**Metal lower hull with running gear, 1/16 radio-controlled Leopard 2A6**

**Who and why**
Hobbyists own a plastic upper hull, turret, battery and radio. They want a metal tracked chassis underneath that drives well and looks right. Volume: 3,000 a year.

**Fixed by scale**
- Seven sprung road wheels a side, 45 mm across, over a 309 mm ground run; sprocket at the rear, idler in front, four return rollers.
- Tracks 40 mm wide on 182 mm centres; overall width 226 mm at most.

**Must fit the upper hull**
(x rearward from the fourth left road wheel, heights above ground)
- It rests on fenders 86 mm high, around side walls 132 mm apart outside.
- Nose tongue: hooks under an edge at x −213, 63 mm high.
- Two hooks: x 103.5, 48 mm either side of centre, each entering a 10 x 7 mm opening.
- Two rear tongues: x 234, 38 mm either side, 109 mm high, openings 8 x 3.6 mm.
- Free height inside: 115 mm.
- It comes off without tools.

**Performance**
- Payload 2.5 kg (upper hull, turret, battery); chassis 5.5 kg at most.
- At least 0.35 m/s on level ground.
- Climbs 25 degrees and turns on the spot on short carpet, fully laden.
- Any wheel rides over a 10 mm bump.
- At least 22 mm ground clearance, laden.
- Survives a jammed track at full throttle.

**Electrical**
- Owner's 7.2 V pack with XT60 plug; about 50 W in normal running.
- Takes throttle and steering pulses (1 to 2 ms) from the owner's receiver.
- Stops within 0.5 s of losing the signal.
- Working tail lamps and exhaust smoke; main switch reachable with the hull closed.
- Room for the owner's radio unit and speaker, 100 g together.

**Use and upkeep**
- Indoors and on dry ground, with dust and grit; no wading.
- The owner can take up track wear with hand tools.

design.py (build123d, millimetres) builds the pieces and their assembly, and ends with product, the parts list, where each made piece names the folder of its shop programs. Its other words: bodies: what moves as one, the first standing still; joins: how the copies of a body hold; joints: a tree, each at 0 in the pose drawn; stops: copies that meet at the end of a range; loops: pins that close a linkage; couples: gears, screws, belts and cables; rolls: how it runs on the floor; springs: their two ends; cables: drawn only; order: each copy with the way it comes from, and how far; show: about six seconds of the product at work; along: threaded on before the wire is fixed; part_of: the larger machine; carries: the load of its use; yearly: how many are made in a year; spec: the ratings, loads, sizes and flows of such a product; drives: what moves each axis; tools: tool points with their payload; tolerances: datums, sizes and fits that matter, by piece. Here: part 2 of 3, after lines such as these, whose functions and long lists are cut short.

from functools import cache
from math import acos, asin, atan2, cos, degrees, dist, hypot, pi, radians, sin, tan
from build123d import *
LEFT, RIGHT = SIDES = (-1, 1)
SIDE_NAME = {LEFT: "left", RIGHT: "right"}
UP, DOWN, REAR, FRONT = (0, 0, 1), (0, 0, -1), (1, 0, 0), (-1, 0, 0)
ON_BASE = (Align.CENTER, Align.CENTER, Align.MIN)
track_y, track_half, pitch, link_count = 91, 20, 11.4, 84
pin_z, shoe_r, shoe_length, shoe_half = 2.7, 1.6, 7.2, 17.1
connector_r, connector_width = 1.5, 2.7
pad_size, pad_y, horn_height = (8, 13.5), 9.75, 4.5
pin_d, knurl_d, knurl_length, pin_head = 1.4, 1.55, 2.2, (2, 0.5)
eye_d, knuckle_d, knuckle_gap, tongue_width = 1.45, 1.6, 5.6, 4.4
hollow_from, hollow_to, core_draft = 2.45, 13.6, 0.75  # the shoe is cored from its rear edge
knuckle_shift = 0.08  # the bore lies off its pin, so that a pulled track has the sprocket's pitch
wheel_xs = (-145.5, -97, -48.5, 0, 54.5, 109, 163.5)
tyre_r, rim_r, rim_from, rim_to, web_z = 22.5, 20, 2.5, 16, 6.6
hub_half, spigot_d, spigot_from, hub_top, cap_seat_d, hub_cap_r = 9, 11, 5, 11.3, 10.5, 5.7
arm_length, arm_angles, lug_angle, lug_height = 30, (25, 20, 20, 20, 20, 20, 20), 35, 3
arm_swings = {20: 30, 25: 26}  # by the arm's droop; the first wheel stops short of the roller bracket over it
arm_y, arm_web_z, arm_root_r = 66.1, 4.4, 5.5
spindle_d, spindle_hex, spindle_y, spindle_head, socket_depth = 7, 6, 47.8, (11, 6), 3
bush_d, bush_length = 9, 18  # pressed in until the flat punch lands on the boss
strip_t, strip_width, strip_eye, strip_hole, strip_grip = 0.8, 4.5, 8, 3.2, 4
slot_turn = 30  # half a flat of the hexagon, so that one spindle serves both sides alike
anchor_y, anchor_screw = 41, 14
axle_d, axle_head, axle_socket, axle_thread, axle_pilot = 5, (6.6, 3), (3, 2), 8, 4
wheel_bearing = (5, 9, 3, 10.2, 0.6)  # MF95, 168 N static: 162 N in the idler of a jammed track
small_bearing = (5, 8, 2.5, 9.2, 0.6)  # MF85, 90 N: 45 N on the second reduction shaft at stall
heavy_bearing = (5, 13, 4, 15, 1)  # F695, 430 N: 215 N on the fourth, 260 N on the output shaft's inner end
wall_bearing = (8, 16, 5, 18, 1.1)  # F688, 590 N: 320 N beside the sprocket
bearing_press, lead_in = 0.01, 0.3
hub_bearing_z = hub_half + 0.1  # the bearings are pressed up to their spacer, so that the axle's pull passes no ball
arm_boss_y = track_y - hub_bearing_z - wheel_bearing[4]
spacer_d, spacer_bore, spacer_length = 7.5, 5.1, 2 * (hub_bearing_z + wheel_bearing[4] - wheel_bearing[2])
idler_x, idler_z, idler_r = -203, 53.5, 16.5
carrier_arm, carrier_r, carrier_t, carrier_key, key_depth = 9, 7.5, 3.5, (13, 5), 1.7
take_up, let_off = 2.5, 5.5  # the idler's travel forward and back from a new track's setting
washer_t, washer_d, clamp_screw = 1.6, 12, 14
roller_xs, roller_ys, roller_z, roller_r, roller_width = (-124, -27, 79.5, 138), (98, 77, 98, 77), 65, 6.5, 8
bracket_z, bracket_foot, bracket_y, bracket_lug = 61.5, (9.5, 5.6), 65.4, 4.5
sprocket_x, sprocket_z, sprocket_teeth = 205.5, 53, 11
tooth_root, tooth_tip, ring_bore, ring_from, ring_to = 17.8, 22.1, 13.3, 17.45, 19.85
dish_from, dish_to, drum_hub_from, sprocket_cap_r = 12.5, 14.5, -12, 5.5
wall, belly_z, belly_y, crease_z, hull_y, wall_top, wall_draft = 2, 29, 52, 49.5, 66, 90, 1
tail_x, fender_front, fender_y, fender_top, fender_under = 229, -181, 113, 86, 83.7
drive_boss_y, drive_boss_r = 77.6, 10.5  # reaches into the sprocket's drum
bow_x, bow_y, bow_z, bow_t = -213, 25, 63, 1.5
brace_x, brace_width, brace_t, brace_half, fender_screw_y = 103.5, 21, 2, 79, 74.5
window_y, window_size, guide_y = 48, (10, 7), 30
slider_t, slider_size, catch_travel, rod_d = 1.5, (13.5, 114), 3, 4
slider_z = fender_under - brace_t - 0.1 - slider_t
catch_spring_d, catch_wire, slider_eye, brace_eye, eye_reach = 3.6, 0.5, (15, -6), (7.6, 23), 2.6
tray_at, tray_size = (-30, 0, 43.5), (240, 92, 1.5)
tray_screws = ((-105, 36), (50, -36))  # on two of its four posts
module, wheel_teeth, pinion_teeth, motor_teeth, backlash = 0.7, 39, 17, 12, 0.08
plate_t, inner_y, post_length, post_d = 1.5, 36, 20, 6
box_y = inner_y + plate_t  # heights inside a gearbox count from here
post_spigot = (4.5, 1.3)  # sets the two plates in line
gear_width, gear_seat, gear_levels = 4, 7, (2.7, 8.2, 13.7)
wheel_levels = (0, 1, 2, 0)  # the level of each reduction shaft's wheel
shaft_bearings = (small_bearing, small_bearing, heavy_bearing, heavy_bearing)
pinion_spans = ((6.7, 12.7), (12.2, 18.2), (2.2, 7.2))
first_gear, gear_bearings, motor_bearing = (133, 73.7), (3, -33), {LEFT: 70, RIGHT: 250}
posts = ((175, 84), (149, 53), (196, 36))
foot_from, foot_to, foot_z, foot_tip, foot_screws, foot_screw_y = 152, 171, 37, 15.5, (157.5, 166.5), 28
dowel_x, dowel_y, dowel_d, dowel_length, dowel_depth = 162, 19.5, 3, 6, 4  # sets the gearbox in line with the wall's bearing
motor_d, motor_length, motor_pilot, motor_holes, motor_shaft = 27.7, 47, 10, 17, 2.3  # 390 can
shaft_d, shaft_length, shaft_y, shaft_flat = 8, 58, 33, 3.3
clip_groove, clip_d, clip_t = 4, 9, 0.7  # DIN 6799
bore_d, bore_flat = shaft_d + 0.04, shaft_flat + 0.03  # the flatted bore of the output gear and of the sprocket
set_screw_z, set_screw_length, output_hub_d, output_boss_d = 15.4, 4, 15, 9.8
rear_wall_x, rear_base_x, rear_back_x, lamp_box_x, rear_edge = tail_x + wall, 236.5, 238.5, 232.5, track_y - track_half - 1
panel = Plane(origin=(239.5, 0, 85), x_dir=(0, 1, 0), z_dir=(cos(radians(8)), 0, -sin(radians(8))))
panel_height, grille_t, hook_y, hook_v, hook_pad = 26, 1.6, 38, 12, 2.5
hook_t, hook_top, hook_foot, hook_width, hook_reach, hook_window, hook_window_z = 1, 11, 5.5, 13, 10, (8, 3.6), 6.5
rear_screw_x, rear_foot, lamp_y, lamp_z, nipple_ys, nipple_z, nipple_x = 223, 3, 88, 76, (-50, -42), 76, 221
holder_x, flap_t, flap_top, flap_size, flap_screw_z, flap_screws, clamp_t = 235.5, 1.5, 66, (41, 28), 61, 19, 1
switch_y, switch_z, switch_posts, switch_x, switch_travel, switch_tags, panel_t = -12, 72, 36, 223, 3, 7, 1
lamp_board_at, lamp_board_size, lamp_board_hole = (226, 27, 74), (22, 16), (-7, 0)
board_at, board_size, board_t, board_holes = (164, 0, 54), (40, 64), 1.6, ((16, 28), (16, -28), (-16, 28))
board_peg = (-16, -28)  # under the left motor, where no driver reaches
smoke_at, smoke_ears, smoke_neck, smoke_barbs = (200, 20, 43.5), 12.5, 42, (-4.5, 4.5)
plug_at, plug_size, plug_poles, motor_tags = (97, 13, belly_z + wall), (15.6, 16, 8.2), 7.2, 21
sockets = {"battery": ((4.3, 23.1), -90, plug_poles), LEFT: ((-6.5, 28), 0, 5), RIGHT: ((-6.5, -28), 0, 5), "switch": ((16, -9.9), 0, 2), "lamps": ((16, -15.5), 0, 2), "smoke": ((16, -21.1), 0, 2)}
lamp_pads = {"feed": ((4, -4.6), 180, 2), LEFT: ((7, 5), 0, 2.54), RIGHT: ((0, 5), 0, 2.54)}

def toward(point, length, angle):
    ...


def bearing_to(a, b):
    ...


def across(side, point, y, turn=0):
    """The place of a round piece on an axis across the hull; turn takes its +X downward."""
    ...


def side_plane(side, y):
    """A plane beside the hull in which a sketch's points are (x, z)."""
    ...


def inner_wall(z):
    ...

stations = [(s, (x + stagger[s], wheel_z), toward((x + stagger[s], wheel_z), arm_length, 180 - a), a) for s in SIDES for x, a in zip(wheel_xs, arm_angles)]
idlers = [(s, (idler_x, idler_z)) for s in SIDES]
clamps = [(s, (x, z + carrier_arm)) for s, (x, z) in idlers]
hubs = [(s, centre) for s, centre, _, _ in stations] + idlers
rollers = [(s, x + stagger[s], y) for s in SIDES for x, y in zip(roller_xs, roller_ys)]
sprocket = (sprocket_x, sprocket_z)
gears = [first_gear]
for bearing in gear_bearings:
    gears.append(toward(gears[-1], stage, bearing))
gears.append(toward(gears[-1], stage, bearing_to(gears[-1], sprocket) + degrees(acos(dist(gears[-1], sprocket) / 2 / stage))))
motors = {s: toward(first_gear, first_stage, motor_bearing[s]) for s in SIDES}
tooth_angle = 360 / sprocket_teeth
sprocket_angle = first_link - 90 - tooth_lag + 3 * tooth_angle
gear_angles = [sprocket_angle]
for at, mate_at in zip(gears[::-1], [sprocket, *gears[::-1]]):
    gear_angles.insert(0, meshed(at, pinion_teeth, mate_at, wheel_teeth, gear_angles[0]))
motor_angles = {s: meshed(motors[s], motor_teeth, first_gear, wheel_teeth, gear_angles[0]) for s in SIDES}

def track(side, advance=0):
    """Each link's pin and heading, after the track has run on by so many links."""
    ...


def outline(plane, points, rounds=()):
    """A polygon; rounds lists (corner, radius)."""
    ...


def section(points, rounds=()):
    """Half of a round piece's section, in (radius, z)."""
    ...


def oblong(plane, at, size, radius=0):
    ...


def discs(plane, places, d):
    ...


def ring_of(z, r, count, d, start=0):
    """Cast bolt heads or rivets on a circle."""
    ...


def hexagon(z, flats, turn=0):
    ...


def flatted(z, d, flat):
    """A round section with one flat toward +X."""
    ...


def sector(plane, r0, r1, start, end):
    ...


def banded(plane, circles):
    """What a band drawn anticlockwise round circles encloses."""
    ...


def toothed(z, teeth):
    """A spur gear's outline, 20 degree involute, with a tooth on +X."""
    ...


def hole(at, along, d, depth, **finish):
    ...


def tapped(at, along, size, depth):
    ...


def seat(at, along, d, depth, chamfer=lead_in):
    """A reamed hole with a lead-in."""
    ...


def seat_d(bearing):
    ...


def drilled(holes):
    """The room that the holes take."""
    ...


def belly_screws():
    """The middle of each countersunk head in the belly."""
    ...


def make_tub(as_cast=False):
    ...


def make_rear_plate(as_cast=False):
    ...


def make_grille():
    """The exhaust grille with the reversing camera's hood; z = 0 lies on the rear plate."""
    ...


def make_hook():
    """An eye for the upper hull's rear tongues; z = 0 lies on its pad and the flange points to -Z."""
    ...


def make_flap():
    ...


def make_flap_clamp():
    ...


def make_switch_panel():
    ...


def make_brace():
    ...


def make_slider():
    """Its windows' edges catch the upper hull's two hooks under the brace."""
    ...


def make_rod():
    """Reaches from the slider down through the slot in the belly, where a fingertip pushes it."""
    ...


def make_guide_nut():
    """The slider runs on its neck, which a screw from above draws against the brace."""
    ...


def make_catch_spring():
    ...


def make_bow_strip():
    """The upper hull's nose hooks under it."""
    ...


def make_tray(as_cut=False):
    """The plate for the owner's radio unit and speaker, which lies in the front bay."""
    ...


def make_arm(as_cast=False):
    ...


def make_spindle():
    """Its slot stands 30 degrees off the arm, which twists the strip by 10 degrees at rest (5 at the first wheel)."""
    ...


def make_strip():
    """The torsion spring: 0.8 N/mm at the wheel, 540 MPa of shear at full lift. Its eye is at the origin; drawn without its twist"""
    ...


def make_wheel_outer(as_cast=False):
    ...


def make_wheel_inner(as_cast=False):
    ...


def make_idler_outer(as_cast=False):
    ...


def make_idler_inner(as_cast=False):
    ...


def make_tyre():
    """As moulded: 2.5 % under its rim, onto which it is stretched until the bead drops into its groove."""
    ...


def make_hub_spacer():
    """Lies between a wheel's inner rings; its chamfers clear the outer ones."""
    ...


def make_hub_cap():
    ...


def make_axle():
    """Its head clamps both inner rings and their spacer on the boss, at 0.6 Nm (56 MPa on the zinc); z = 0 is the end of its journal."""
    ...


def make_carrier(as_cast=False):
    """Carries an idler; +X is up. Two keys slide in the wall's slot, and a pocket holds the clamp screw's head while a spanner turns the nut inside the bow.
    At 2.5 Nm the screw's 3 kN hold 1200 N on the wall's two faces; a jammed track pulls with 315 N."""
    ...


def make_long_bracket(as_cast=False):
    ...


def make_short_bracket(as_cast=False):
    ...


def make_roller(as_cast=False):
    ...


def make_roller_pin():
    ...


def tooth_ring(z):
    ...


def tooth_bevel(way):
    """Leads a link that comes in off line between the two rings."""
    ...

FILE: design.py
def make_sprocket_outer():
    """The outer ring on its dish; the flatted spigot clocks it in the drum and is screwed tight on the shaft's end."""
    band, shaft_end = ring_to + 0.3, shaft_y + shaft_length - track_y
    with BuildPart() as dish:
        revolve(section([(0, dish_from), (9.9, dish_from), (15, ring_from), (16.3, ring_from), (16.3, band), (ring_bore, band), (ring_bore, 19), (9.3, dish_to + 0.5), (5.55, dish_to + 0.5), (5.55, dish_to), (0, dish_to)]), Axis.Z)
        extrude(tooth_ring(ring_from), ring_to - ring_from)
        revolve(tooth_bevel(1), Axis.Z, mode=Mode.SUBTRACT)
        extrude(flatted(dish_from, shaft_d - 0.04, shaft_flat - 0.02), shaft_end - dish_from, taper=0.6)
        extrude(discs(Plane.XY.offset(dish_to), [(0, 0)], 3.25), shaft_end - dish_to, taper=-1, mode=Mode.SUBTRACT)
        corners = [toward((0, 0), r, a) for r, a in ((8.7, 0), (10.1, -15), (ring_bore - 0.1, -15), (ring_bore - 0.1, -5), (ring_bore - 0.1, 5), (ring_bore - 0.1, 15), (10.1, 15))]
        window = extrude(outline(Plane.XY.offset(band), corners), -8.5, taper=1.5, mode=Mode.PRIVATE)
        with BuildPart(mode=Mode.PRIVATE) as pocket:
            extrude(sector(Plane.XY.offset(band), 9.5, ring_bore - 0.1, 18.5, 41.5), -6, taper=1.5)
            revolve(section([(9.4, dish_to), (ring_bore, 18.3), (ring_bore, band), (9.4, band)]), Axis.Z, 60, mode=Mode.INTERSECT)
        with PolarLocations(0, 6):
            add([window, pocket.part], mode=Mode.SUBTRACT)
        extrude(ring_of(band, 14.9, 12, 1), 0.3)
        extrude(ring_of(dish_to + 0.5, 7.3, 12, 1.5, 15), 0.6)
    return dish.part


def make_sprocket_inner(as_cast=False):
    """The inner ring on the drum, with the hub that sits on the output shaft's flat."""
    with BuildPart() as drum:
        revolve(section([(3.2, drum_hub_from), (5.4, drum_hub_from), (5.75, 2.8), (9.4, 2.8), (9.8, -6), (ring_bore - 0.1, -ring_from), (ring_bore, -ring_to), (16.3, -ring_to), (16.3, 0.3 - ring_from), (14.4, 0.3 - ring_from),
                         (10.9, -5.8), (10.5, 4), (5.75, 4), (5.55, dish_from), (3.05, dish_from), (2.9, 3.4)], [(corner, 0.6) for corner in ((5.75, 2.8), (9.4, 2.8), (5.75, 4))]), Axis.Z)
        extrude(tooth_ring(-ring_to), ring_to - ring_from)
        revolve(tooth_bevel(-1), Axis.Z, mode=Mode.SUBTRACT)
        extrude(ring_of(0.3 - ring_from, 15.4, 12, 1), 0.3)
        if not as_cast:
            extrude(flatted(drum_hub_from, bore_d, bore_flat), dish_from - drum_hub_from, mode=Mode.SUBTRACT)
    return drum.part


def make_sprocket_cap():
    with BuildPart() as cap:
        revolve(section([(4.4, 0), (sprocket_cap_r, 0), (5.4, 3), (1.2, 4.5), (0, 4.5), (0, 3.4), (2.8, 3.2), (4.3, 2.2)], [((5.4, 3), 0.8)]), Axis.Z)
        rib = extrude(outline(Plane.XZ, [(0, 4), (5.1, 2.5), (5.1, 3.5), (1, 4.9), (0, 4.9)]), 0.35, both=True, mode=Mode.PRIVATE)
        with PolarLocations(0, 6):
            add(rib)
    return cap.part


def link_bores():
    """The knuckle's and the connectors' pin holes on one side: x, from y, to y, diameter at the inner end."""
    return (knuckle_shift, hollow_to - 0.3, shoe_half, knuckle_d), (pitch, track_half - connector_width, track_half, eye_d)


def link_pins(side):
    """The short, tapered cores of those holes."""
    return [Solid.make_cone(d / 2, d / 2 + (b - a) * tan(radians(core_draft)), b - a, Plane((x, side * a, 0), z_dir=(0, side, 0))) for x, a, b, d in link_bores()]


def link_hollow(side):
    """The room under the running face, which reaches round the pin; it opens toward the next link."""
    nose, lip, mouth = knuckle_shift - knuckle_d / 2 - 0.05, shoe_length + 0.5, shoe_length + shoe_r + 1
    with BuildPart() as room:
        extrude(outline(side_plane(side, hollow_from), [(nose, 0.35), (nose, -0.5), (0.3, -1.3), (1.2, -1.75), (mouth, -1.9), (mouth, shoe_r), (lip, shoe_r), (lip, 0.88), (-0.3, 0.78)]), hollow_to - hollow_from, dir=(0, side, 0))
        extrude(outline(Plane.XY, [(nose - 1, side * (hollow_from + 0.2)), (mouth, side * hollow_from), (mouth, side * hollow_to), (nose - 1, side * (hollow_to - 0.2))]), 3, both=True, mode=Mode.INTERSECT)
    return room.part


def make_link():
    """The knuckle's pin is the Y axis, the connectors reach toward +X and the horn points to +Z, where the wheels run on the shoe's closed face."""
    middle, connector_y = shoe_length / 2, track_half - connector_width
    with BuildPart() as link:
        extrude(banded(Plane.XZ, [((0, 0), shoe_r), ((shoe_length, 0), shoe_r)]), shoe_half, both=True)
        for s in SIDES:
            extrude(oblong(Plane.XY.offset(-pin_z), (middle, s * pad_y), pad_size), pin_z - 1, taper=-2)
            extrude(banded(side_plane(s, connector_y), [((shoe_length, 0), connector_r), ((pitch, 0), connector_r)]), connector_width, dir=(0, s, 0))
        extrude(discs(Plane.XZ, [(shoe_length, 0)], 2 * connector_r), connector_y, both=True)
        for s in SIDES:  # the second pin of each connector is a dummy
            extrude(discs(side_plane(s, track_half), [(shoe_length, 0)], pin_head[0]), pin_head[1], dir=(0, s, 0))
        with Locations((-0.4, 0, 0)):
            Box(3, knuckle_gap, 5, mode=Mode.SUBTRACT)
        with Locations((shoe_length + 1.6, 0, 0)):
            Box(3.2, tongue_width, 2.4)
        loft([oblong(Plane.XY.offset(z), (middle, 0), size) for z, size in ((shoe_r, (3.6, 4)), (shoe_r + horn_height, (2.4, 1.6)))])
        extrude(oblong(Plane.XY.offset(-shoe_r), (middle + 0.8, 0), (4.4, 3.2)), 2.3, taper=3, mode=Mode.SUBTRACT)
        for s in SIDES:
            add([link_hollow(s), *link_pins(s)], mode=Mode.SUBTRACT)
    return link.part


def pin_profile():
    (head_d, head), grip = pin_head, track_half - knurl_length
    return [(0, -track_half - 0.3), (pin_d / 2 - 0.15, -track_half - 0.3), (pin_d / 2, -track_half), (pin_d / 2, grip - 0.1), (knurl_d / 2, grip), (knurl_d / 2, track_half), (head_d / 2, track_half), (head_d / 2, track_half + head), (0, track_half + head)]


def make_pin():
    """Knurled under the head, where it grips the outer connector."""
    with BuildPart() as pin:
        revolve(section(pin_profile()), Axis.Z)
    return pin.part


# ---------------------------------------------------------------- gearboxes

def plate_seats():
    """Reamed alike in all plates, for the reduction shafts' bearings and the posts: centre, diameter."""
    return [(at, seat_d(bearing)) for at, bearing in zip(gears, shaft_bearings)] + [(at, post_spigot[0]) for at in posts]


def outer_plate_holes():
    """With a lead-in on both faces, as one plate serves both sides."""
    seats = [seat((*at, plate_t), DOWN, d, plate_t + 2, 0.2) for at, d in plate_seats()]
    return [hole((*h["at"][:2], 0), UP, h["d"], plate_t + 1, countersink=h["countersink"]) for h in seats] + seats


def inner_plate_holes(side):
    """The output shaft's bearing goes in from the middle of the hull, so that its flange holds the shaft in."""
    holes = [seat((x, side * box_y, z), (0, -side, 0), d, plate_t + 2, 0.2) for (x, z), d in plate_seats()]
    holes.append(seat((sprocket_x, side * inner_y, sprocket_z), (0, side, 0), seat_d(heavy_bearing), plate_t + 2, 0.2))
    return holes + [seat((dowel_x, side * dowel_y, foot_z), UP, dowel_d + 0.02, plate_t + 1, 0.2)]


def plate_outline(plane, side=None):
    """An outer plate, or with a side that side's inner plate down to its bend, without the reamed holes; points are (x, z)."""
    with BuildSketch(plane) as sketch:
        add(banded(Plane.XY, [(posts[1], 4.5), (posts[2], 4.5), (sprocket, 10), (posts[0], 4.5), (first_gear, 9)]))
        with Locations(*gears[:2]):
            Circle(14)
        if side:
            add(banded(Plane.XY, [(motors[side], 15), (gears[1] if side == LEFT else posts[1], 13 if side == LEFT else 4)]))
            add(outline(Plane.XY, [(foot_from, foot_z + 2 * plate_t), (foot_to, foot_z + 2 * plate_t), (foot_to, 52), (foot_from, 52)]))
            with Locations(motors[side]):
                Circle(motor_pilot / 2 + 0.05, mode=Mode.SUBTRACT)
                with GridLocations(motor_holes, 0, 2, 1):
                    Circle(1.35, mode=Mode.SUBTRACT)
        else:  # holds the output gear's boss near its line until the shaft is in
            with Locations(sprocket):
                Circle(output_boss_d / 2 + 0.2, mode=Mode.SUBTRACT)
    return sketch.sketch


def make_outer_plate():
    with BuildPart() as plate:
        extrude(plate_outline(Plane.XY), plate_t)
        for room in drilled(outer_plate_holes()):
            add(room, mode=Mode.SUBTRACT)
    return plate.part


def inner_plate(side):
    """Carries the motor, high on the left and low on the right; its foot is bent toward the middle."""
    outer, inner, top = (side * box_y, foot_z), (side * inner_y, foot_z + plate_t), foot_z + 2 * plate_t + 0.1
    with BuildPart() as plate:
        extrude(plate_outline(side_plane(side, inner_y), side), plate_t, dir=(0, side, 0))
        foot = [(side * foot_tip, foot_z), outer, (outer[0], top), (inner[0], top), inner, (side * foot_tip, inner[1])]
        extrude(outline(Plane.YZ.offset(foot_from), foot, [(outer, 2 * plate_t), (inner, plate_t)]), foot_to - foot_from, dir=REAR)
        extrude(discs(Plane.XY.offset(foot_z), [(x, side * foot_screw_y) for x in foot_screws], 3.4), plate_t, mode=Mode.SUBTRACT)
        add(drilled(inner_plate_holes(side)), mode=Mode.SUBTRACT)
    return plate.part


def make_left_plate():
    return inner_plate(LEFT)


def make_right_plate():
    return inner_plate(RIGHT)


def post_holes():
    return [tapped((0, 0, -post_spigot[1]), UP, 3, 6.6), tapped((0, 0, post_length + post_spigot[1]), DOWN, 3, 6.6)]


def post_line():
    r, length = post_spigot[0] / 2 - 0.01, post_spigot[1]
    return stepped([(r, -length, 0), (post_d / 2, 0, post_length), (r, post_length, post_length + length)], 0.2)


def post_cross_hole():
    return [tapped((post_d / 2, 0, post_length / 2), FRONT, 3, post_d + 1)]


def post(holes):
    line = post_line()
    with BuildPart() as part:
        revolve(section([(0, line[0][1]), *line, (0, line[-1][1])]), Axis.Z)
        add(drilled(holes), mode=Mode.SUBTRACT)
    return part.part


def make_post():
    return post(post_holes())


def make_floor_post():
    """The lowest post, which a belly screw draws down on the floor."""
    return post(post_holes() + post_cross_hole())


def tip_r(teeth):
    return module * (teeth / 2 + 1)


def gear_shaft_steps(k):
    """(radius, from, to) along reduction shaft k, counted from the motor."""
    (bore, _, width, _, flange), level = shaft_bearings[k], wheel_levels[k]
    wheel, (low, high), r = gear_levels[level], pinion_spans[level], gear_seat / 2 + 0.015
    middle = [(r, wheel, low), (tip_r(pinion_teeth), low, high)] if wheel < low else [(tip_r(pinion_teeth), low, high), (4.5, high, wheel), (r, wheel, wheel + gear_width)]
    first, last = flange + 0.1, post_length - flange - 0.1
    return [(bore / 2, flange - width, first), (3.1, first, middle[0][1]), *middle, (3.1, middle[-1][2], last), (bore / 2, last, post_length - flange + width)]


def stepped(steps, chamfer=0.3):
    """The outer line of a turned piece, with a lead-in at both ends."""
    points = [p for r, low, high in steps for p in ((r, low), (r, high))]
    (r0, z0), (r1, z1) = points[0], points[-1]
    return [(r0 - chamfer, z0), (r0, z0 + chamfer), *points[1:-1], (r1, z1 - chamfer), (r1 - chamfer, z1)]


def gear_shaft(k):
    low, high = pinion_spans[wheel_levels[k]]
    line = stepped([(min(r, 4.5), a, b) for r, a, b in gear_shaft_steps(k)])
    with BuildPart() as shaft:
        revolve(section([(0, line[0][1]), *dict.fromkeys(line), (0, line[-1][1])]), Axis.Z)
        extrude(toothed(low, pinion_teeth), high - low)
    return shaft.part


def make_gear_shaft_a():
    return gear_shaft(0)


def make_gear_shaft_b():
    return gear_shaft(1)


def make_gear_shaft_c():
    return gear_shaft(2)


def make_gear_shaft_d():
    return gear_shaft(3)


def bore_edges(part, d):
    return [e for e in part.edges().filter_by(GeomType.CIRCLE) if e.is_closed and abs(2 * e.radius - d) < 0.001]


def make_gear_wheel():
    with BuildPart() as wheel:
        extrude(toothed(0, wheel_teeth), gear_width)
        Hole(gear_seat / 2)
        chamfer(bore_edges(wheel, gear_seat), lead_in)
    return wheel.part


def output_gear_steps():
    low, boss, hub_end = gear_levels[1], output_boss_d / 2, post_length - 1.6
    return [(boss, 2.2, low), (tip_r(wheel_teeth), low, low + gear_width), (output_hub_d / 2, low + gear_width, hub_end), (boss, hub_end, post_length + plate_t)]


def set_screw_hole():
    return [tapped((output_hub_d / 2, 0, set_screw_z), FRONT, 3, 5)]


def make_output_gear():
    """Its flatted bore drives the shaft, with 120 MPa on the flat at stall; the set screw only keeps it from sliding."""
    line = stepped([(min(r, 10), a, b) for r, a, b in output_gear_steps()], 0.2)
    low, high, mouth = line[0][1], line[-1][1], bore_d / 2 + lead_in
    with BuildPart() as gear:
        revolve(section([(0, low), *line, (0, high)]), Axis.Z)
        extrude(toothed(gear_levels[1], wheel_teeth), gear_width)
        extrude(flatted(low, bore_d, bore_flat), high - low, mode=Mode.SUBTRACT)
        revolve(section([(0, high), (mouth, high), (0, high - mouth)]), Axis.Z, mode=Mode.SUBTRACT)
        add(drilled(set_screw_hole()), mode=Mode.SUBTRACT)
    return gear.part


# Along the output shaft: the clip behind the inner bearing holds it in, the sprocket's hub on the wall's bearing holds it out.
clip_z = inner_y - heavy_bearing[4] - clip_t - 0.05 - shaft_y
journal_end = inner_y - heavy_bearing[4] + heavy_bearing[2] + 0.5 - shaft_y


def shaft_flats():
    """From and to, for the gear and for the sprocket."""
    return (journal_end, box_y + post_length + plate_t + 0.1 - shaft_y), (track_y + drum_hub_from - 0.2 - shaft_y, shaft_length)


def shaft_line(stock=0):
    line = stepped([(heavy_bearing[0] / 2 + stock, 0, journal_end), (shaft_d / 2 + stock, journal_end, shaft_length)], lead_in + stock)
    r = line[3][0]
    return [*line[:3], (r - lead_in - stock, journal_end), (r, journal_end + lead_in + stock), *line[4:]]


def shaft_end_hole():
    return [tapped((0, 0, shaft_length), DOWN, 3, 8.5)]


def make_output_shaft():
    with BuildPart() as shaft:
        revolve(section([(0, 0), *shaft_line(), (0, shaft_length)]), Axis.Z)
        revolve(oblong(Plane.XZ, (clip_groove / 2 + 1, clip_z + clip_t / 2), (2, clip_t + 0.05)), Axis.Z, mode=Mode.SUBTRACT)
        for low, high in shaft_flats():
            with Locations((shaft_flat + 2, 0, low)):
                Box(4, shaft_d, high - low, align=ON_BASE, mode=Mode.SUBTRACT)
        add(drilled(shaft_end_hole()), mode=Mode.SUBTRACT)
    return shaft.part


motor_pinion_z, motor_pinion_width, motor_pinion_bore = gear_levels[0] - 0.5, 5, motor_shaft - 0.02


def make_motor_pinion():
    with BuildPart() as pinion:
        extrude(toothed(0, motor_teeth), motor_pinion_width)
        Hole(motor_pinion_bore / 2)
        chamfer(bore_edges(pinion, motor_pinion_bore), 0.2)
    return pinion.part


# ---------------------------------------------------------------- boards

def make_driver_board():
    with BuildPart() as board:
        extrude(oblong(Plane.XY, (0, 0), board_size, 2), board_t)
        with Locations(*board_holes, board_peg):
            Hole(1.6)
    return board.part


def make_lamp_board():
    with BuildPart() as board:
        extrude(oblong(Plane.XY, (0, 0), lamp_board_size, 1), board_t)
        with Locations(lamp_board_hole):
            Hole(1.6)
    return board.part


# ---------------------------------------------------------------- bought parts

def shank(d, length):
    return [(0, -length), (0.38 * d, -length), (d / 2, 0.12 * d - length)]


def cross_recess(z, d):
    with BuildSketch(Plane.XY.offset(z)) as sketch:
        Rectangle(d, 0.22 * d)
        Rectangle(0.22 * d, d)
    return sketch.sketch


def make_pan_screw(d, length):
    head_d, head = {2: (4, 1.6), 2.5: (5, 2.1), 3: (5.6, 2.4), 4: (8, 3.1)}[d]
    with BuildPart() as screw:
        revolve(section([*shank(d, length), (d / 2, 0), (head_d / 2, 0), (head_d / 2, 0.45 * head), (0.29 * head_d, head), (0, head)]), Axis.Z)
        extrude(cross_recess(head, d), -0.55 * head, mode=Mode.SUBTRACT)
    return screw.part


def make_flat_screw(length):
    with BuildPart() as screw:
        revolve(section([*shank(3, length), (1.5, -1.5), (2.8, -0.2), (2.8, 0), (0, 0)]), Axis.Z)
        extrude(cross_recess(0, 3), -1.1, mode=Mode.SUBTRACT)
    return screw.part


def make_cap_screw(length):
    with BuildPart() as screw:
        revolve(section([*shank(3, length), (1.5, 0), (2.75, 0), (2.75, 2.7), (2.5, 3), (0, 3)]), Axis.Z)
        extrude(hexagon(3, 2.5), -1.65, mode=Mode.SUBTRACT)
    return screw.part


def make_button_screw(length):
    with BuildPart() as screw:
        revolve(section([*shank(3, length), (1.5, 0), (2.85, 0), (2.85, 0.3), (2.3, 1.05), (1.3, 1.65), (0, 1.65)]), Axis.Z)
        extrude(hexagon(1.65, 2), -1.1, mode=Mode.SUBTRACT)
    return screw.part


def make_hex_screw(d, length):
    flats, head = {3: (5.5, 2), 4: (7, 2.8)}[d]
    with BuildPart() as screw:
        revolve(section([*shank(d, length), (d / 2, 0), (0, 0)]), Axis.Z)
        extrude(hexagon(0, flats), head)
    return screw.part


def make_set_screw():
    with BuildPart() as screw:
        revolve(section([*shank(3, set_screw_length), (1.5, 0), (0, 0)]), Axis.Z)
        extrude(hexagon(0, 1.5), -1.5, mode=Mode.SUBTRACT)
    return screw.part


def make_lock_nut(d):
    flats, body, height = {3: (5.5, 2.4, 4), 4: (7, 3.2, 5)}[d]
    with BuildPart() as nut:
        extrude(hexagon(0, flats), body)
        revolve(section([(0, body), (0.47 * flats, body), (0.47 * flats, height - 0.5), (0.4 * flats, height), (0, height)]), Axis.Z)
        Hole(d / 2)
    return nut.part


def make_clamp_washer():
    with BuildPart() as washer:
        Cylinder(washer_d / 2, washer_t, align=ON_BASE)
        Hole(2.15)
    return washer.part


def make_bush():
    with BuildPart() as bush:
        Cylinder(bush_d / 2, bush_length, align=ON_BASE)
        Hole(spindle_d / 2)
        chamfer(bush.edges().filter_by(GeomType.CIRCLE), 0.2)
    return bush.part


def make_dowel():
    with BuildPart() as dowel:
        Cylinder(dowel_d / 2, dowel_length, align=ON_BASE)
        chamfer(dowel.edges().filter_by(GeomType.CIRCLE), lead_in)
    return dowel.part


def make_clip():
    with BuildPart() as clip:
        Cylinder(clip_d / 2, clip_t, align=ON_BASE)
        Hole(clip_groove / 2)
        extrude(oblong(Plane.XY, (clip_d / 2, 0), (clip_d, 3.3)), clip_t, mode=Mode.SUBTRACT)
    return clip.part


def make_inner_ring(size):
    """z = 0 is the seat of the flange, which lies toward +Z."""
    bore, d, width, _, flange = size
    with BuildPart() as ring:
        revolve(outline(Plane.XZ, [(r, z) for r, z in ((bore / 2, flange - width), ((bore + d) / 4 + 0.1, flange - width), ((bore + d) / 4 + 0.1, flange), (bore / 2, flange))]), Axis.Z)
    return ring.part


def make_outer_ring(size):
    bore, d, width, flange_d, flange = size
    race = (bore + d) / 4 + 0.14
    with BuildPart() as ring:
        revolve(section([(race, flange - width), (d / 2, flange - width), (d / 2, 0), (flange_d / 2, 0), (flange_d / 2, flange), (race, flange)]), Axis.Z)
    return ring.part


def make_motor():
    """z = 0 is its front face."""
    r, boss, bore = motor_d / 2, motor_pilot / 2, motor_shaft / 2 + 0.03
    with BuildPart() as can:
        revolve(section([(bore, 2.5), (boss, 2.5), (boss, 0), (r, 0), (r, 2.5 - motor_length), (r - 0.6, 2.5 - motor_length), (r - 0.6, -motor_length), (boss, -motor_length), (boss, -3 - motor_length), (bore, -3 - motor_length)], [((r, 0), 1.5)]), Axis.Z)
        extrude(discs(Plane.XY, [(way * motor_holes / 2, 0) for way in (-1, 1)], 2.5), -4.5, mode=Mode.SUBTRACT)
        for way in (-1, 1):
            extrude(oblong(Plane.XY.offset(-motor_length), (0, way * motor_tags / 2), (3, 0.6)), -4)
        with Locations((0, 0, -9)), PolarLocations(r, 4, 45):  # vents
            Box(1.6, 4, 1.6, mode=Mode.SUBTRACT)
    return can.part


def make_rotor():
    with BuildPart() as rotor:
        revolve(section([(0, -motor_length - 3), (motor_shaft / 2, -motor_length - 3), (motor_shaft / 2, 11.7), (motor_shaft / 2 - 0.3, 12), (0, 12)]), Axis.Z)
    return rotor.part


def make_lamp():
    with BuildPart() as lamp:
        revolve(section([(0, 0), (1.9, 0), (1.9, 1), (1.5, 1), (1.5, 5.15), (0, 5.15)], [((1.5, 5.15), 1.45)]), Axis.Z)
        for way in (-1, 1):
            extrude(oblong(Plane.XY, (way * 1.25, 0), (0.5, 0.5)), -4)
    return lamp.part


def make_switch():
    """z = 0 is its back, the knob points to +Z."""
    depth = tail_x - switch_x
    with BuildPart() as body:
        Box(20, 9, depth, align=ON_BASE)
        extrude(oblong(Plane.XY.offset(depth), (switch_travel / 2, 0), (3.6 + switch_travel, 3.7)), -3, mode=Mode.SUBTRACT)
        extrude(oblong(Plane.XY.offset(depth - 3), (switch_travel / 2, 0), (3.6 + switch_travel, 5.7)), 1.1, mode=Mode.SUBTRACT)
        extrude(oblong(Plane.XY, (0, 0), (12.6, 5.6), 0.6), -1)
        for way in (-1, 1):
            extrude(oblong(Plane.XY.offset(-1), (way * switch_tags / 2, 0), (0.6, 2.5)), -3)
    return body.part


def make_switch_knob():
    with BuildPart() as knob:
        extrude(oblong(Plane.XY.offset(tail_x - switch_x - 2.95), (0, 0), (3.6, 5.6)), 1)
        extrude(oblong(Plane.XY.offset(tail_x - switch_x - 2), (0, 0), (3.6, 3.6)), 8)
    return knob.part


def make_smoke_unit():
    """Oil tank, heater and fan under a filler neck; z = 0 is the underside of its ears."""
    with BuildPart() as unit:
        extrude(oblong(Plane.XY, (0, 0), (17, 24), 2), 20)
        extrude(banded(Plane.XY, [((-smoke_ears, 0), 3.2), ((smoke_ears, 0), 3.2)]), 2)
        extrude(discs(Plane.XY.offset(20), [(1, 5)], 11), smoke_neck - 20)
        extrude(discs(Plane.XY.offset(20), [(x, -7) for x in smoke_barbs], 4), 7)
        extrude(discs(Plane.XY, [(way * smoke_ears, 0) for way in (-1, 1)], 3.3), 2, mode=Mode.SUBTRACT)
    return unit.part


def make_battery_plug():
    """An XT60 plug, keyed by two cut corners; its mouth is toward -Y."""
    width, length, height = plug_size
    with BuildPart() as plug:
        extrude(oblong(Plane.XZ, (0, height / 2), (width, height)), length / 2, both=True)
        chamfer(plug.edges().filter_by(Axis.Y).group_by(Axis.X)[0], 2.5)
        extrude(discs(Plane.XZ.offset(length / 2), [(way * plug_poles / 2, height / 2) for way in (-1, 1)], 5), -8, mode=Mode.SUBTRACT)
    return plug.part


# ---------------------------------------------------------------- assembly

FLIP = Rot(180, 0, 0)
BOTH = (Location(), FLIP)


def facing_rear(x, y, z):
    return Plane((x, y, z), x_dir=(0, 1, 0), z_dir=REAR).location


def facing_front(x, y, z):
    return Plane((x, y, z), x_dir=(0, -1, 0), z_dir=FRONT).location


def on_brace(point):
    return brace_x + point[0], point[1], fender_under - brace_t - catch_spring_d / 2


spring_from, spring_to = on_brace(toward(slider_eye, eye_reach, bearing_to(slider_eye, brace_eye))), on_brace(brace_eye)
link_places = [Pos(x, s * track_y, z) * Rot(0, -heading, 0) for s in SIDES for (x, z), heading in track(s)]
hub_places = [across(s, at, track_y) for s, at in hubs]
wheel_places, idler_places = hub_places[:len(stations)], hub_places[len(stations):]
sprocket_places = [across(s, sprocket, track_y, -sprocket_angle) for s in SIDES]
seat_places = {size: [place for s in SIDES for at, bearing in zip(gears, shaft_bearings) if bearing == size for place in (across(s, at, box_y), across(s, at, box_y + post_length) * FLIP)] for size in (small_bearing, heavy_bearing)}
seat_places[heavy_bearing] += [across(s, sprocket, inner_y) * FLIP for s in SIDES]
shaft_places = [[across(s, at, box_y, -angle) for at, angle in zip(gears, gear_angles)] for s in SIDES]
washer_y = inner_wall(clamps[0][1][1] - washer_d / 2) + 0.02

if __name__ == "__main__":
    link, pin, tyre, hub_cap, axle, bush = make_link(), make_pin(), make_tyre(), make_hub_cap(), make_axle(), make_bush()
    arm, spindle, strip, root_screw, anchor, nut = make_arm(), make_spindle(), make_strip(), make_cap_screw(8), make_flat_screw(anchor_screw), make_lock_nut(3)
    wheel_outer, wheel_inner, roller, roller_pin = make_wheel_outer(), make_wheel_inner(), make_roller(), make_roller_pin()
    inner_ring, outer_ring = ({size: ring(size) for size in (wheel_bearing, small_bearing, heavy_bearing, wall_bearing)} for ring in (make_inner_ring, make_outer_ring))
    m3_6, m25_5, m2_6, gear_wheel, spacer, hub_spacer = make_pan_screw(3, 6), make_pan_screw(2.5, 5), make_pan_screw(2, 6), make_gear_wheel(), make_post(), make_hub_spacer()
    assembly = Compound(children=[
        Location() * make_tub(),  # Tub-1
        Location() * make_rear_plate(),  # Rear plate-1
        panel.location * Pos(0, 0, wall) * make_grille(),  # Grille-1
        *[panel.location * Pos(s * hook_y, hook_v, -hook_pad) * make_hook() for s in SIDES],  # Hull eye
        *[panel.location * Pos(s * hook_y, hook_v, -hook_pad - hook_t) * FLIP * make_pan_screw(3, 8) for s in SIDES],  # Grille screw
        *[facing_front(holder_x, s * track_y, flap_screw_z) * make_flap() for s in SIDES],  # Mud flap
        *[facing_front(holder_x - flap_t, s * track_y, flap_screw_z) * make_flap_clamp() for s in SIDES],  # Flap clamp
        *[facing_front(holder_x - flap_t - clamp_t, s * track_y + way * flap_screws / 2, flap_screw_z) * m25_5 for s in SIDES for way in (-1, 1)],  # Flap screw
        *[facing_rear(rear_base_x - 1, s * lamp_y, lamp_z) * make_lamp() for s in SIDES],  # Tail lamp
        facing_rear(switch_x, switch_y, switch_z) * make_switch(),  # Main switch-1
        facing_rear(switch_x, switch_y, switch_z) * make_switch_knob(),  # Switch knob-1

        facing_front(switch_x, switch_y, switch_z) * make_switch_panel(),  # Switch panel-1
        *[facing_front(switch_x - panel_t, switch_y + way * switch_posts / 2, switch_z) * m3_6 for way in (-1, 1)],  # Panel screw
        facing_front(*lamp_board_at) * make_lamp_board(),  # Lamp board-1
        facing_front(*lamp_board_at) * Pos(*lamp_board_hole, board_t) * m3_6,  # Board screw-1
        Pos(board_at) * make_driver_board(),  # Driver board-1
        *[Pos(board_at) * Pos(*at, board_t) * m3_6 for at in board_holes],  # Board screw
        Pos(smoke_at) * make_smoke_unit(),  # Smoke unit-1
        *[Pos(smoke_at) * Pos(way * smoke_ears, 0, 2) * m3_6 for way in (-1, 1)],  # Smoke screw
        Pos(plug_at) * make_battery_plug(),  # Battery plug-1
        Pos(brace_x, 0, fender_under - brace_t) * make_brace(),  # Brace-1
        *[Pos(brace_x, s * fender_screw_y, fender_under - brace_t) * FLIP * make_hex_screw(3, 10) for s in SIDES],  # Fender screw
        *[Pos(brace_x, s * fender_screw_y, fender_top) * nut for s in SIDES],  # Fender nut
        *[Pos(rear_screw_x, s * fender_screw_y, fender_top + rear_foot) * make_button_screw(8) for s in SIDES],  # Rear screw
        Pos(brace_x, 0, slider_z) * make_slider(),  # Catch slider-1
        Pos(brace_x, 0, slider_z) * make_rod(),  # Catch rod-1
        Pos(brace_x, 0, slider_z + slider_t) * m2_6,  # Rod screw-1
        *[Pos(brace_x, s * guide_y, fender_under) * m2_6 for s in SIDES],  # Guide screw
        *[Pos(brace_x, s * guide_y, fender_under - brace_t) * make_guide_nut() for s in SIDES],  # Guide nut
        Plane(spring_from, z_dir=Vector(spring_to) - Vector(spring_from)).location * make_catch_spring(),  # Catch spring-1
        Pos(bow_x, 0, bow_z) * make_bow_strip(),  # Bow strip-1
        *[Pos(bow_x, s * bow_y, bow_z + bow_t) * m3_6 for s in SIDES],  # Bow screw
        Pos(tray_at) * make_tray(),  # Mounting plate-1
        *[Pos(*at, tray_at[2] + tray_size[2]) * m3_6 for at in tray_screws],  # Plate screw
        *[across(s, pivot, hull_y - bush_length) * bush for s, _, pivot, _ in stations],  # Pivot bush
        *[across(s, pivot, spindle_y, angle - slot_turn) * spindle for s, _, pivot, angle in stations],  # Spindle
        *[across(s, pivot, arm_y, angle) * arm for s, _, pivot, angle in stations],  # Swing arm
        *[across(s, pivot, arm_y + arm_web_z) * root_screw for s, _, pivot, _ in stations],  # Root screw
        *[Pos(x, -s * anchor_y, z - strip_t / 2) * Rot(0, 0, 90 * s) * strip for s, _, (x, z), _ in stations],  # Torsion strip
        *[Pos(at) * FLIP * anchor for at in belly_screws()[:len(stations)]],  # Anchor screw
        *[Pos(x, -s * anchor_y, z + strip_t / 2) * nut for s, _, (x, z), _ in stations],  # Anchor nut
        *[place * wheel_outer for place in wheel_places],  # Outer wheel disc
        *[place * FLIP * wheel_inner for place in wheel_places],  # Inner wheel disc
        *[place * end * tyre for place in wheel_places for end in BOTH],  # Tyre
        *[place * make_idler_outer() for place in idler_places],  # Outer idler disc
        *[place * FLIP * make_idler_inner() for place in idler_places],  # Inner idler disc
        *[place * end * Pos(0, 0, hub_bearing_z) * inner_ring[wheel_bearing] for place in hub_places for end in BOTH],  # Wheel bearing inner ring
        *[place * end * Pos(0, 0, hub_bearing_z) * outer_ring[wheel_bearing] for place in hub_places for end in BOTH],  # Wheel bearing outer ring
        *[place * Pos(0, 0, -spacer_length / 2) * hub_spacer for place in hub_places],  # Hub spacer
        *[across(s, at, arm_boss_y - axle_pilot) * axle for s, at in hubs],  # Axle
        *[place * Pos(0, 0, hub_top) * hub_cap for place in hub_places],  # Hub cap
        *[across(s, at, hull_y, -90) * make_carrier() for s, at in idlers],  # Idler carrier
        *[across(s, at, washer_y - washer_t) * make_clamp_washer() for s, at in clamps],  # Clamp washer
        *[across(s, at, hull_y + carrier_t) * make_hex_screw(4, clamp_screw) for s, at in clamps],  # Clamp screw
        *[across(s, at, washer_y - washer_t) * FLIP * make_lock_nut(4) for s, at in clamps],  # Clamp nut
        *[across(s, (x, bracket_z), bracket_y, -90) * make_long_bracket() for s, x, y in rollers if y == max(roller_ys)],  # Long roller bracket
        *[across(s, (x, bracket_z), bracket_y, -90) * make_short_bracket() for s, x, y in rollers if y == min(roller_ys)],  # Short roller bracket
        *[across(s, (x, bracket_z), inner_wall(bracket_z - 2)) * FLIP * m3_6 for s, x, _ in rollers],  # Bracket screw
        *[across(s, (x, roller_z), y) * roller for s, x, y in rollers],  # Return roller
        *[across(s, (x, roller_z), y - 0.2) * roller_pin for s, x, y in rollers],  # Roller pin
        Location() * make_left_plate(),  # Left motor plate-1
        Location() * make_right_plate(),  # Right motor plate-1
        *[Pos(0, s * (box_y + post_length + plate_t / 2) + plate_t / 2, 0) * Rot(90, 0, 0) * make_outer_plate() for s in SIDES],  # Outer plate
        *[across(s, at, box_y) * spacer for s in SIDES for at in posts[:2]],  # Post
        *[across(s, posts[2], box_y, 90) * make_floor_post() for s in SIDES],  # Floor post
        *[place * m3_6 for s in SIDES for at in posts for place in (across(s, at, inner_y) * FLIP, across(s, at, box_y + post_length + plate_t))],  # Post screw
        *[Pos(x, s * foot_screw_y, foot_z + plate_t) * m3_6 for s in SIDES for x in foot_screws],  # Foot screw
        *[Pos(at) * FLIP * make_flat_screw(10) for at in belly_screws()[len(stations):]],  # Floor screw
        *[Pos(dowel_x, s * dowel_y, foot_z - dowel_depth) * make_dowel() for s in SIDES],  # Dowel
        *[place * inner_ring[small_bearing] for place in seat_places[small_bearing]],  # Gear bearing inner ring
        *[place * outer_ring[small_bearing] for place in seat_places[small_bearing]],  # Gear bearing outer ring
        *[place * inner_ring[heavy_bearing] for place in seat_places[heavy_bearing]],  # Heavy bearing inner ring
        *[place * outer_ring[heavy_bearing] for place in seat_places[heavy_bearing]],  # Heavy bearing outer ring
        *[across(s, sprocket, drive_boss_y) * inner_ring[wall_bearing] for s in SIDES],  # Output bearing inner ring
        *[across(s, sprocket, drive_boss_y) * outer_ring[wall_bearing] for s in SIDES],  # Output bearing outer ring
        *[places[0] * make_gear_shaft_a() for places in shaft_places],  # Pinion shaft A
        *[places[1] * make_gear_shaft_b() for places in shaft_places],  # Pinion shaft B
        *[places[2] * make_gear_shaft_c() for places in shaft_places],  # Pinion shaft C
        *[places[3] * make_gear_shaft_d() for places in shaft_places],  # Pinion shaft D
        *[place * Pos(0, 0, gear_levels[level]) * gear_wheel for places in shaft_places for place, level in zip(places, wheel_levels)],  # Gear wheel
        *[across(s, sprocket, box_y, -sprocket_angle) * make_output_gear() for s in SIDES],  # Output gear
        *[across(s, sprocket, box_y, -sprocket_angle) * Pos(shaft_flat + set_screw_length, 0, set_screw_z) * Rot(0, 90, 0) * make_set_screw() for s in SIDES],  # Set screw
        *[across(s, sprocket, shaft_y, -sprocket_angle) * make_output_shaft() for s in SIDES],  # Output shaft
        *[across(s, sprocket, shaft_y + clip_z, 90) * make_clip() for s in SIDES],  # Shaft clip
        *[across(s, motors[s], inner_y) * make_motor() for s in SIDES],  # Motor
        *[across(s, motors[s], inner_y) * make_rotor() for s in SIDES],  # Motor rotor
        *[across(s, motors[s], box_y + motor_pinion_z, -motor_angles[s]) * make_motor_pinion() for s in SIDES],  # Motor pinion
        *[across(s, motors[s], box_y) * Pos(way * motor_holes / 2, 0, 0) * m25_5 for s in SIDES for way in (-1, 1)],  # Motor screw
        *[place * make_sprocket_inner() for place in sprocket_places],  # Sprocket drum
        *[place * make_sprocket_outer() for place in sprocket_places],  # Sprocket dish
        *[place * Pos(0, 0, dish_to) * make_cap_screw(20) for place in sprocket_places],  # Sprocket screw
        *[place * Pos(0, 0, dish_to) * make_sprocket_cap() for place in sprocket_places],  # Sprocket cap
        *[place * link for place in link_places],  # Track link
        *[place * Pos(pitch, 0, 0) * Rot(-90 * SIDES[n // link_count], 0, 0) * pin for n, place in enumerate(link_places)],  # Track pin
    ])


# ---------------------------------------------------------------- the product

def copies(piece, *numbers):
    return [f"{piece}-{n}" for n in numbers]


def pair(piece, n):
    """The two copies that belong to number n."""
    return copies(piece, 2 * n - 1, 2 * n)


def rings(bearing, n):
    return [f"{bearing} bearing inner ring-{n}", f"{bearing} bearing outer ring-{n}"]


def spot(side, at, y):
    return [at[0], side * y, at[1]]


def put(names, way=None, travel=30):
    return {"put": names, "from": way, "travel": travel} if way else {"put": names}


bodies, joins, joints, stops, couples, springs, loops = {"hull": ["Tub-1"]}, [], [], [], [], [], []
FORWARD = [0, -1, 0]  # a positive turn about it drives the vehicle forward, and lifts an arm


def hinge(name, on, members, at, **more):
    bodies[name] = members
    joints.append({"name": name, "type": "hinge", "on": on, "moves": name, "at": at, "axis": FORWARD, **more})


def slide(name, members, at, axis, travel, **more):
    bodies[name] = members
    joints.append({"name": name, "type": "slide", "on": "hull", "moves": name, "at": at, "axis": axis, "range": [0, travel], **more})


def hub(n, name, on, kind):
    """A twin wheel on its two bearings; returns the steps that build it on the bench."""
    side, at = hubs[n - 1]
    k, out, inward = n if kind == "wheel" else n - len(stations), [0, side, 0], [0, -side, 0]
    outer, inner, tyres = f"Outer {kind} disc-{k}", f"Inner {kind} disc-{k}", pair("Tyre", n) if kind == "wheel" else []
    hinge(name, on, [outer, inner, f"Hub cap-{n}", *tyres, *pair("Wheel bearing outer ring", n)], spot(side, at, track_y))
    joins.extend([[inner, outer, "glue"], [f"Hub cap-{n}", outer, "glue"], *([tyre, disc, "press"] for tyre, disc in zip(tyres, (outer, inner)))])
    joins.extend([ring, outer, "press"] for ring in pair("Wheel bearing outer ring", n))
    return {"group": name, "steps": [put([outer]), put([inner], inward), put(rings("Wheel", 2 * n - 1), out), put([f"Hub spacer-{n}"], inward), put(rings("Wheel", 2 * n), inward), *(put([tyre], way) for tyre, way in zip(tyres, (out, inward)))]}


def running_gear(side):
    """Bodies and joints of one side's arms, wheels, idler and rollers; returns the steps that fit the wheels, idler and rollers."""
    name, i, out, inward = SIDE_NAME[side], SIDES.index(side) + 1, [0, side, 0], [0, -side, 0]
    mine = [n for n, station in enumerate(stations, 1) if station[0] == side]
    groups = []
    for k, n in enumerate(mine, 1):
        _, _, pivot, angle = stations[n - 1]
        arm = f"{name} arm {k}"
        hinge(arm, "hull", [f"Swing arm-{n}", f"Spindle-{n}", f"Root screw-{n}", f"Axle-{n}", f"Hub spacer-{n}", *pair("Wheel bearing inner ring", n)], spot(side, pivot, hull_y), range=[0, arm_swings[angle]])
        stops.extend({"joint": arm, "at": end, "between": [f"Swing arm-{n}", "Tub-1"]} for end in (0, arm_swings[angle]))
        joins.append([f"Pivot bush-{n}", "Tub-1", "press"])
        springs.append({"copy": f"Torsion strip-{n}", "from": ["hull", spot(-side, pivot, anchor_y - 3)], "to": [arm, spot(side, (pivot[0] + strip_width / 2, pivot[1]), spindle_y - 4)]})
        groups.append(hub(n, f"{name} wheel {k}", arm, "wheel"))
    n, tensioner = len(stations) + i, f"{name} tensioner"
    slide(tensioner, [f"Idler carrier-{i}", f"Clamp washer-{i}", f"Clamp screw-{i}", f"Clamp nut-{i}", f"Axle-{n}", f"Hub spacer-{n}", *pair("Wheel bearing inner ring", n)], spot(*clamps[i - 1], hull_y), REAR, let_off, holds_by=[f"Clamp washer-{i}", "Tub-1"])
    foremost = link_count * (i - 1) + 1 + min(range(link_count), key=lambda k: abs(track(side)[k][1] - 270))
    # A new track stops the idler at 0; the slot goes on by take_up for a worn one
    stops.extend([{"joint": tensioner, "at": 0, "between": [f"Outer idler disc-{i}", f"Track link-{foremost}"]}, {"joint": tensioner, "at": let_off, "between": [f"Idler carrier-{i}", "Tub-1"]}])
    groups.append(hub(n, f"{name} idler", tensioner, "idler"))
    rolls = [n for n, roller in enumerate(rollers, 1) if roller[0] == side]
    for k, r in enumerate(rolls, 1):
        hinge(f"{name} roller {k}", "hull", [f"Return roller-{r}"], spot(side, (rollers[r - 1][1], roller_z), rollers[r - 1][2] + roller_width / 2))
    # The bracket screws are driven from inside with a short straight driver, while the tub's 125 mm are still free.
    return [put([f"Idler carrier-{i}"], out), put([f"Clamp screw-{i}"], out), *({"put": [f"Clamp {piece}-{i}"], "path": [[0, -side * 14, 0], [0, 0, 40]]} for piece in ("washer", "nut")),
            put(pair("Long roller bracket", i) + pair("Short roller bracket", i), out), put(copies("Bracket screw", *rolls), inward, 15),
            put(copies("Return roller", *rolls), out), put(copies("Roller pin", *rolls), out),
            *groups, *(put(["@" + group["group"]], out, 40) for group in groups), put(copies("Axle", *mine, n), out, 40), put(copies("Hub cap", *mine, n), out)]


def track_drive(side):
    """Bodies, joints and meshes from one motor to its sprocket; returns the steps that build and fit them."""
    name, i, out, inward = SIDE_NAME[side], SIDES.index(side) + 1, [0, side, 0], [0, -side, 0]
    plate, cover, first = f"{name.title()} motor plate-1", f"Outer plate-{i}", len(gears) * (i - 1) + 1
    shafts, wheels = [f"Pinion shaft {letter}-{i}" for letter in "ABCD"], copies("Gear wheel", *range(first, first + len(gears)))
    bearings, last_bearing = [(kind, n) for kind in ("Gear", "Heavy") for n in (2 * i - 1, 2 * i)], 4 * len(SIDES) + i
    hinge(f"{name} sprocket", "hull", [f"{piece}-{i}" for piece in ("Output shaft", "Shaft clip", "Output gear", "Set screw", "Output bearing inner ring", "Sprocket drum", "Sprocket dish", "Sprocket screw", "Sprocket cap")]
          + [f"Heavy bearing inner ring-{last_bearing}"], spot(side, sprocket, track_y))
    mate, mate_wheel = f"{name} sprocket", f"Output gear-{i}"
    for k, (kind, n) in reversed(list(enumerate(bearings))):
        gear = f"{name} gear {k + 1}"
        hinge(gear, "hull", [shafts[k], wheels[k], *pair(f"{kind} bearing inner ring", n)], spot(side, gears[k], box_y + post_length / 2))
        couples.append({"follows": gear, "drive": mate, "ratio": -wheel_teeth / pinion_teeth, "between": [shafts[k], mate_wheel]})
        joins.extend([[wheels[k], shafts[k], "press"], *([ring, sheet, "press"] for ring, sheet in zip(pair(f"{kind} bearing outer ring", n), (plate, cover)))])
        mate, mate_wheel = gear, wheels[k]
    hinge(f"{name} motor", "hull", [f"Motor rotor-{i}", f"Motor pinion-{i}"], spot(side, motors[side], inner_y))
    couples.append({"follows": f"{name} motor", "drive": mate, "ratio": -wheel_teeth / motor_teeth, "between": [f"Motor pinion-{i}", mate_wheel]})
    joins.extend([[f"Motor pinion-{i}", f"Motor rotor-{i}", "press"], [f"Sprocket cap-{i}", f"Sprocket dish-{i}", "glue"]])
    joins.extend([[f"Output bearing outer ring-{i}", "Tub-1", "press"], [f"Heavy bearing outer ring-{last_bearing}", plate, "press"], [f"Dowel-{i}", "Tub-1", "press"]])
    screws = range(6 * i - 5, 6 * i + 1)
    return [*({"group": f"{name} cluster {k + 1}", "steps": [put([shafts[k]]), put([wheels[k]], inward)]} for k in (0, 1, 3)),
            {"group": f"{name} cover", "steps": [put([cover]), *(put(rings(kind, 2 * n), inward) for kind, n in bearings)]},
            {"group": f"{name} gearbox", "steps": [
                put([plate]), *(put(rings(kind, 2 * n - 1), out) for kind, n in bearings), put(rings("Heavy", last_bearing), inward),
                put([f"Motor-{i}", f"Motor rotor-{i}"], inward), put(pair("Motor screw", i), out), put([f"Motor pinion-{i}"], out),
                put([*pair("Post", i), f"Floor post-{i}"], out), put(copies("Post screw", *screws[::2]), inward),
                put([f"@{name} cluster 1"], out), put([shafts[2]], out), put([f"@{name} cluster 4"], out), put([f"@{name} cluster 2"], out), put([wheels[2]], out), put([f"Output gear-{i}"], out),
                put([f"@{name} cover"], out), put(copies("Post screw", *screws[1::2]), out)]},
            put([f"Dowel-{i}"], UP, 60), put([f"@{name} gearbox"], UP, 80), put(pair("Foot screw", i), UP, 60), put([f"Floor screw-{i}"], DOWN),
            put(rings("Output", i), out), put([f"Output shaft-{i}"], out, 70), put([f"Shaft clip-{i}"], UP, 60), put([f"Set screw-{i}"], [cos(radians(sprocket_angle)), 0, sin(radians(sprocket_angle))], 40)]


def sprocket_steps(side):
    i = SIDES.index(side) + 1
    return [put([f"{piece}-{i}"], [0, side, 0], 50) for piece in ("Sprocket drum", "Sprocket dish", "Sprocket screw", "Sprocket cap")]


def track_chain(side):
    """The links as a closed chain that hangs in the sprocket's teeth; returns the steps that lay and pin it."""
    name, laid, before = SIDE_NAME[side], track(side), link_count * SIDES.index(side)
    steps = []
    for k, (at, heading) in enumerate(laid):
        link, members = f"{name} track {k + 1}", [f"Track link-{before + k + 1}", f"Track pin-{before + k + 1}"]
        if k:
            bend = heading - laid[k - 1][1]
            hinge(link, f"{name} track {k}", members, spot(side, at, track_y), limp=True, range=[-20 - bend, 50 - bend])
        else:
            hinge(link, "hull", members, spot(side, sprocket, track_y), limp=True, range=[0, stroke * tooth_angle])
        joins.append([*members[::-1], "press"])
        x, z = toward((0, 0), 1, heading - 90)
        if z < 0.3 or at[0] < fender_front - 14:
            steps.append(put(members[:1], [x, 0, z], 20))
        elif at[0] > sprocket_x - pitch:
            steps.append({"put": members[:1], "path": [[5 * x, 0, 5 * z], [50, 0, 0]]})
        else:  # under the fender it goes in sideways, its horn lifted over the outer rollers
            lift = 4.8 if any(abs(at[0] - rx - 4) < 2 * pitch - 6 for s, rx, y in rollers if (s, y) == (side, max(roller_ys))) or at[0] > sprocket_x - 3 * pitch else 3.3
            steps.append({"put": members[:1], "path": [[0, 0, lift], [0, side * 50, 0]]})
    loops.append({"between": [f"{name} track {link_count}", f"{name} track 1"], "at": spot(side, laid[0][0], track_y), "axis": FORWARD})
    top = sum(at[0] > sprocket_x - pitch for at, _ in laid[:sprocket_teeth])
    return [*steps[:top][::-1], *steps[top:], put(copies("Track pin", *range(before + 1, before + link_count + 1)), [0, side, 0], 45)]


def running(side, advance):
    """The joints of one side when its track has run on by so many links."""
    name, run = SIDE_NAME[side], advance * pitch
    turned = [now - rest for (_, now), (_, rest) in zip(track(side, advance), track(side))]
    values = {f"{name} track {k + 1}": b - a for k, (a, b) in enumerate(zip([0, *turned], turned))}
    values |= {f"{name} wheel {k + 1}": degrees(run / tyre_r) for k in range(len(wheel_xs)) if k != 3}
    values |= {f"{name} roller {k + 1}": degrees(run / roller_r) for k in range(len(roller_xs))}
    return values | {f"{name} sprocket": advance * tooth_angle, f"{name} idler": degrees(run / idler_r)}


def drive(start, end, seconds):
    count, steps = stroke * 8, []
    for k in range(1, count + 1):
        left, right = (a + (b - a) * k / count for a, b in zip(start, end))
        steps.append({"move": running(LEFT, left) | running(RIGHT, right) | {"roll": (left + right) / 2 * pitch}, "seconds": seconds / count, "steady": True})
    return steps


def bump(k):
    """A bump under wheel k of both sides."""
    return {"move": {f"{name} arm {n + 1}": arm_swings[angle] * max(0, 0.9 - 0.45 * abs(n - k)) for name in SIDE_NAME.values() for n, angle in enumerate(arm_angles)}, "seconds": 0.25, "steady": True}


stroke = 3
every_station = range(1, len(stations) + 1)
slide("hull catch", ["Catch slider-1", "Catch rod-1", "Rod screw-1"], [brace_x, 0, slider_z], [0, -1, 0], catch_travel)
stops.extend({"joint": "hull catch", "at": end, "between": ["Catch slider-1", "Guide nut-1"]} for end in (0, catch_travel))
springs.append({"copy": "Catch spring-1", "from": ["hull catch", spring_from], "to": ["hull", spring_to]})
slide("main switch", ["Switch knob-1"], [tail_x, switch_y, switch_z], [0, 1, 0], switch_travel)
stops.extend({"joint": "main switch", "at": end, "between": ["Switch knob-1", "Main switch-1"]} for end in (0, switch_travel))
joins += [[lamp, "Rear plate-1", "glue"] for lamp in pair("Tail lamp", 1)] + [["Battery plug-1", "Tub-1", "rests"]]
panel_out = list(panel.z_dir)
panel_in = [-v for v in panel_out]

order = [put(["Tub-1"])]
for s in SIDES:
    mine = [n for n in every_station if stations[n - 1][0] == s]
    order += [put(copies("Pivot bush", *mine), [0, s, 0]), put(copies("Spindle", *mine), [0, -s, 0], 25), put(copies("Swing arm", *mine), [0, s, 0]), put(copies("Root screw", *mine), [0, s, 0])]
# The arms go on while their spindles are free. Each strip then goes into its slot untwisted, leaning by the preload's angle,
# and its nut draws the eye flat on the post with 20 N, which winds the preload in.
for s in SIDES:
    order.append({"put": [f"Torsion strip-{n}" for n in every_station if stations[n - 1][0] == s], "path": [[0, -s * (strip_grip + 0.5), 0], [0, 0, 15], [0, s * 5, 50]]})
for n in every_station:
    order += [put([f"Anchor screw-{n}"], DOWN), put([f"Anchor nut-{n}"], UP, 60)]
order += [put(["Bow strip-1"], UP), put(pair("Bow screw", 1), UP), put(["Battery plug-1"], UP, 70),
          *running_gear(LEFT), *running_gear(RIGHT), *track_drive(RIGHT), *track_drive(LEFT),
          put(["Brace-1"], [0, -1, 0], 200), *({"put": [f"Fender screw-{i}"], "path": [[0, 0, -10.5], [0, s * 60, 0]]} for i, s in enumerate(SIDES, 1)), put(pair("Fender nut", 1), UP),
          {"put": ["Catch slider-1"], "path": [[0, 0, -5], [-35, 0, 0], [0, 0, 40]]}, {"put": pair("Guide nut", 1), "path": [[0, 0, -8], [-30, 0, 0], [0, 0, 40]]}, put(pair("Guide screw", 1), UP),
          {"put": ["Catch spring-1"], "path": [[0, 0, -4], [-35, 0, 0], [0, 0, 40]]}, put(["Catch rod-1"], DOWN, 60), put(["Rod screw-1"], UP),
          {"put": ["Driver board-1"], "path": [[0, 0, 3], [14, 0, 0], [0, 0, 55]]}, put(copies("Board screw", 2, 3, 4), UP, 60), put(["Smoke unit-1"], UP, 60), put(pair("Smoke screw", 1), UP, 60),
          *sprocket_steps(LEFT), *sprocket_steps(RIGHT), *track_chain(LEFT), *track_chain(RIGHT),
          {"group": "rear", "steps": [
              put(["Rear plate-1"]), put(["Grille-1"], panel_out), put(pair("Hull eye", 1), panel_in), put(pair("Grille screw", 1), panel_in),
              put(pair("Mud flap", 1), FRONT), put(pair("Flap clamp", 1), FRONT), put(copies("Flap screw", 1, 2, 3, 4), FRONT), put(pair("Tail lamp", 1), FRONT),
              put(["Main switch-1", "Switch knob-1"], FRONT), put(["Switch panel-1"], FRONT), put(pair("Panel screw", 1), FRONT), put(["Lamp board-1"], FRONT), put(["Board screw-1"], FRONT)]},
          {"put": ["@rear"], "path": [[0, 0, 8.5], [60, 0, 0]]}, put(pair("Rear screw", 1), UP), put(["Mounting plate-1"], UP, 60), put(pair("Plate screw", 1), UP, 60)]

RED, BLACK, HOSE = "red plastic", "black plastic", "#d8dcdc silicone"


def cable(d, finish, start, leaving, *way, end, arriving):
    points = [tuple(start), *way, tuple(end)]
    ways = [leaving, *(tuple(((Vector(b) - Vector(a)).normalized() + (Vector(c) - Vector(b)).normalized()).normalized()) for a, b, c in zip(points, points[1:], points[2:])), arriving]
    return {"d": d, "finish": finish, "through": [["hull", point, heading] for point, heading in zip(points, ways)]}


def pins(middle, heading, spacing):
    return [toward(middle, way * spacing / 2, heading) for way in (-1, 1)]


def socket(name, pin):
    return (Pos(board_at) * Pos(*pins(*sockets[name])[pin], board_t)).position


def lamp_pad(name, pin):
    return (facing_front(*lamp_board_at) * Pos(*pins(*lamp_pads[name])[pin], board_t)).position


def motor_tag(side, way):
    return motors[side][0], side * (inner_y - motor_length - 3.8), motors[side][1] + way * motor_tags / 2


def plug_pole(way):
    return plug_at[0] + way * plug_poles / 2, plug_at[1] + plug_size[1] / 2, plug_at[2] + plug_size[2] / 2


def switch_tag(way):
    return switch_x - 3.8, switch_y + way * switch_tags / 2, switch_z


def lamp_lead(side, pin):
    """Along the rear plate, over its foot and down behind the fender."""
    start, way = lamp_pad(side, pin), 2 * pin - 1
    y, z = side * lamp_y + way * 1.25, 91.7 + side * way * 0.8
    return cable(1, RED, start, FRONT, (219, start.Y + side * 4, z - 10), (223, start.Y + side * 11, z - 6.5), (230, side * 55, z - 5), (231, side * 70, z), (231, y - side * 6, z - 0.5), (231.5, y, z - 8), end=(231.7, y, lamp_z + 0.2), arriving=DOWN)
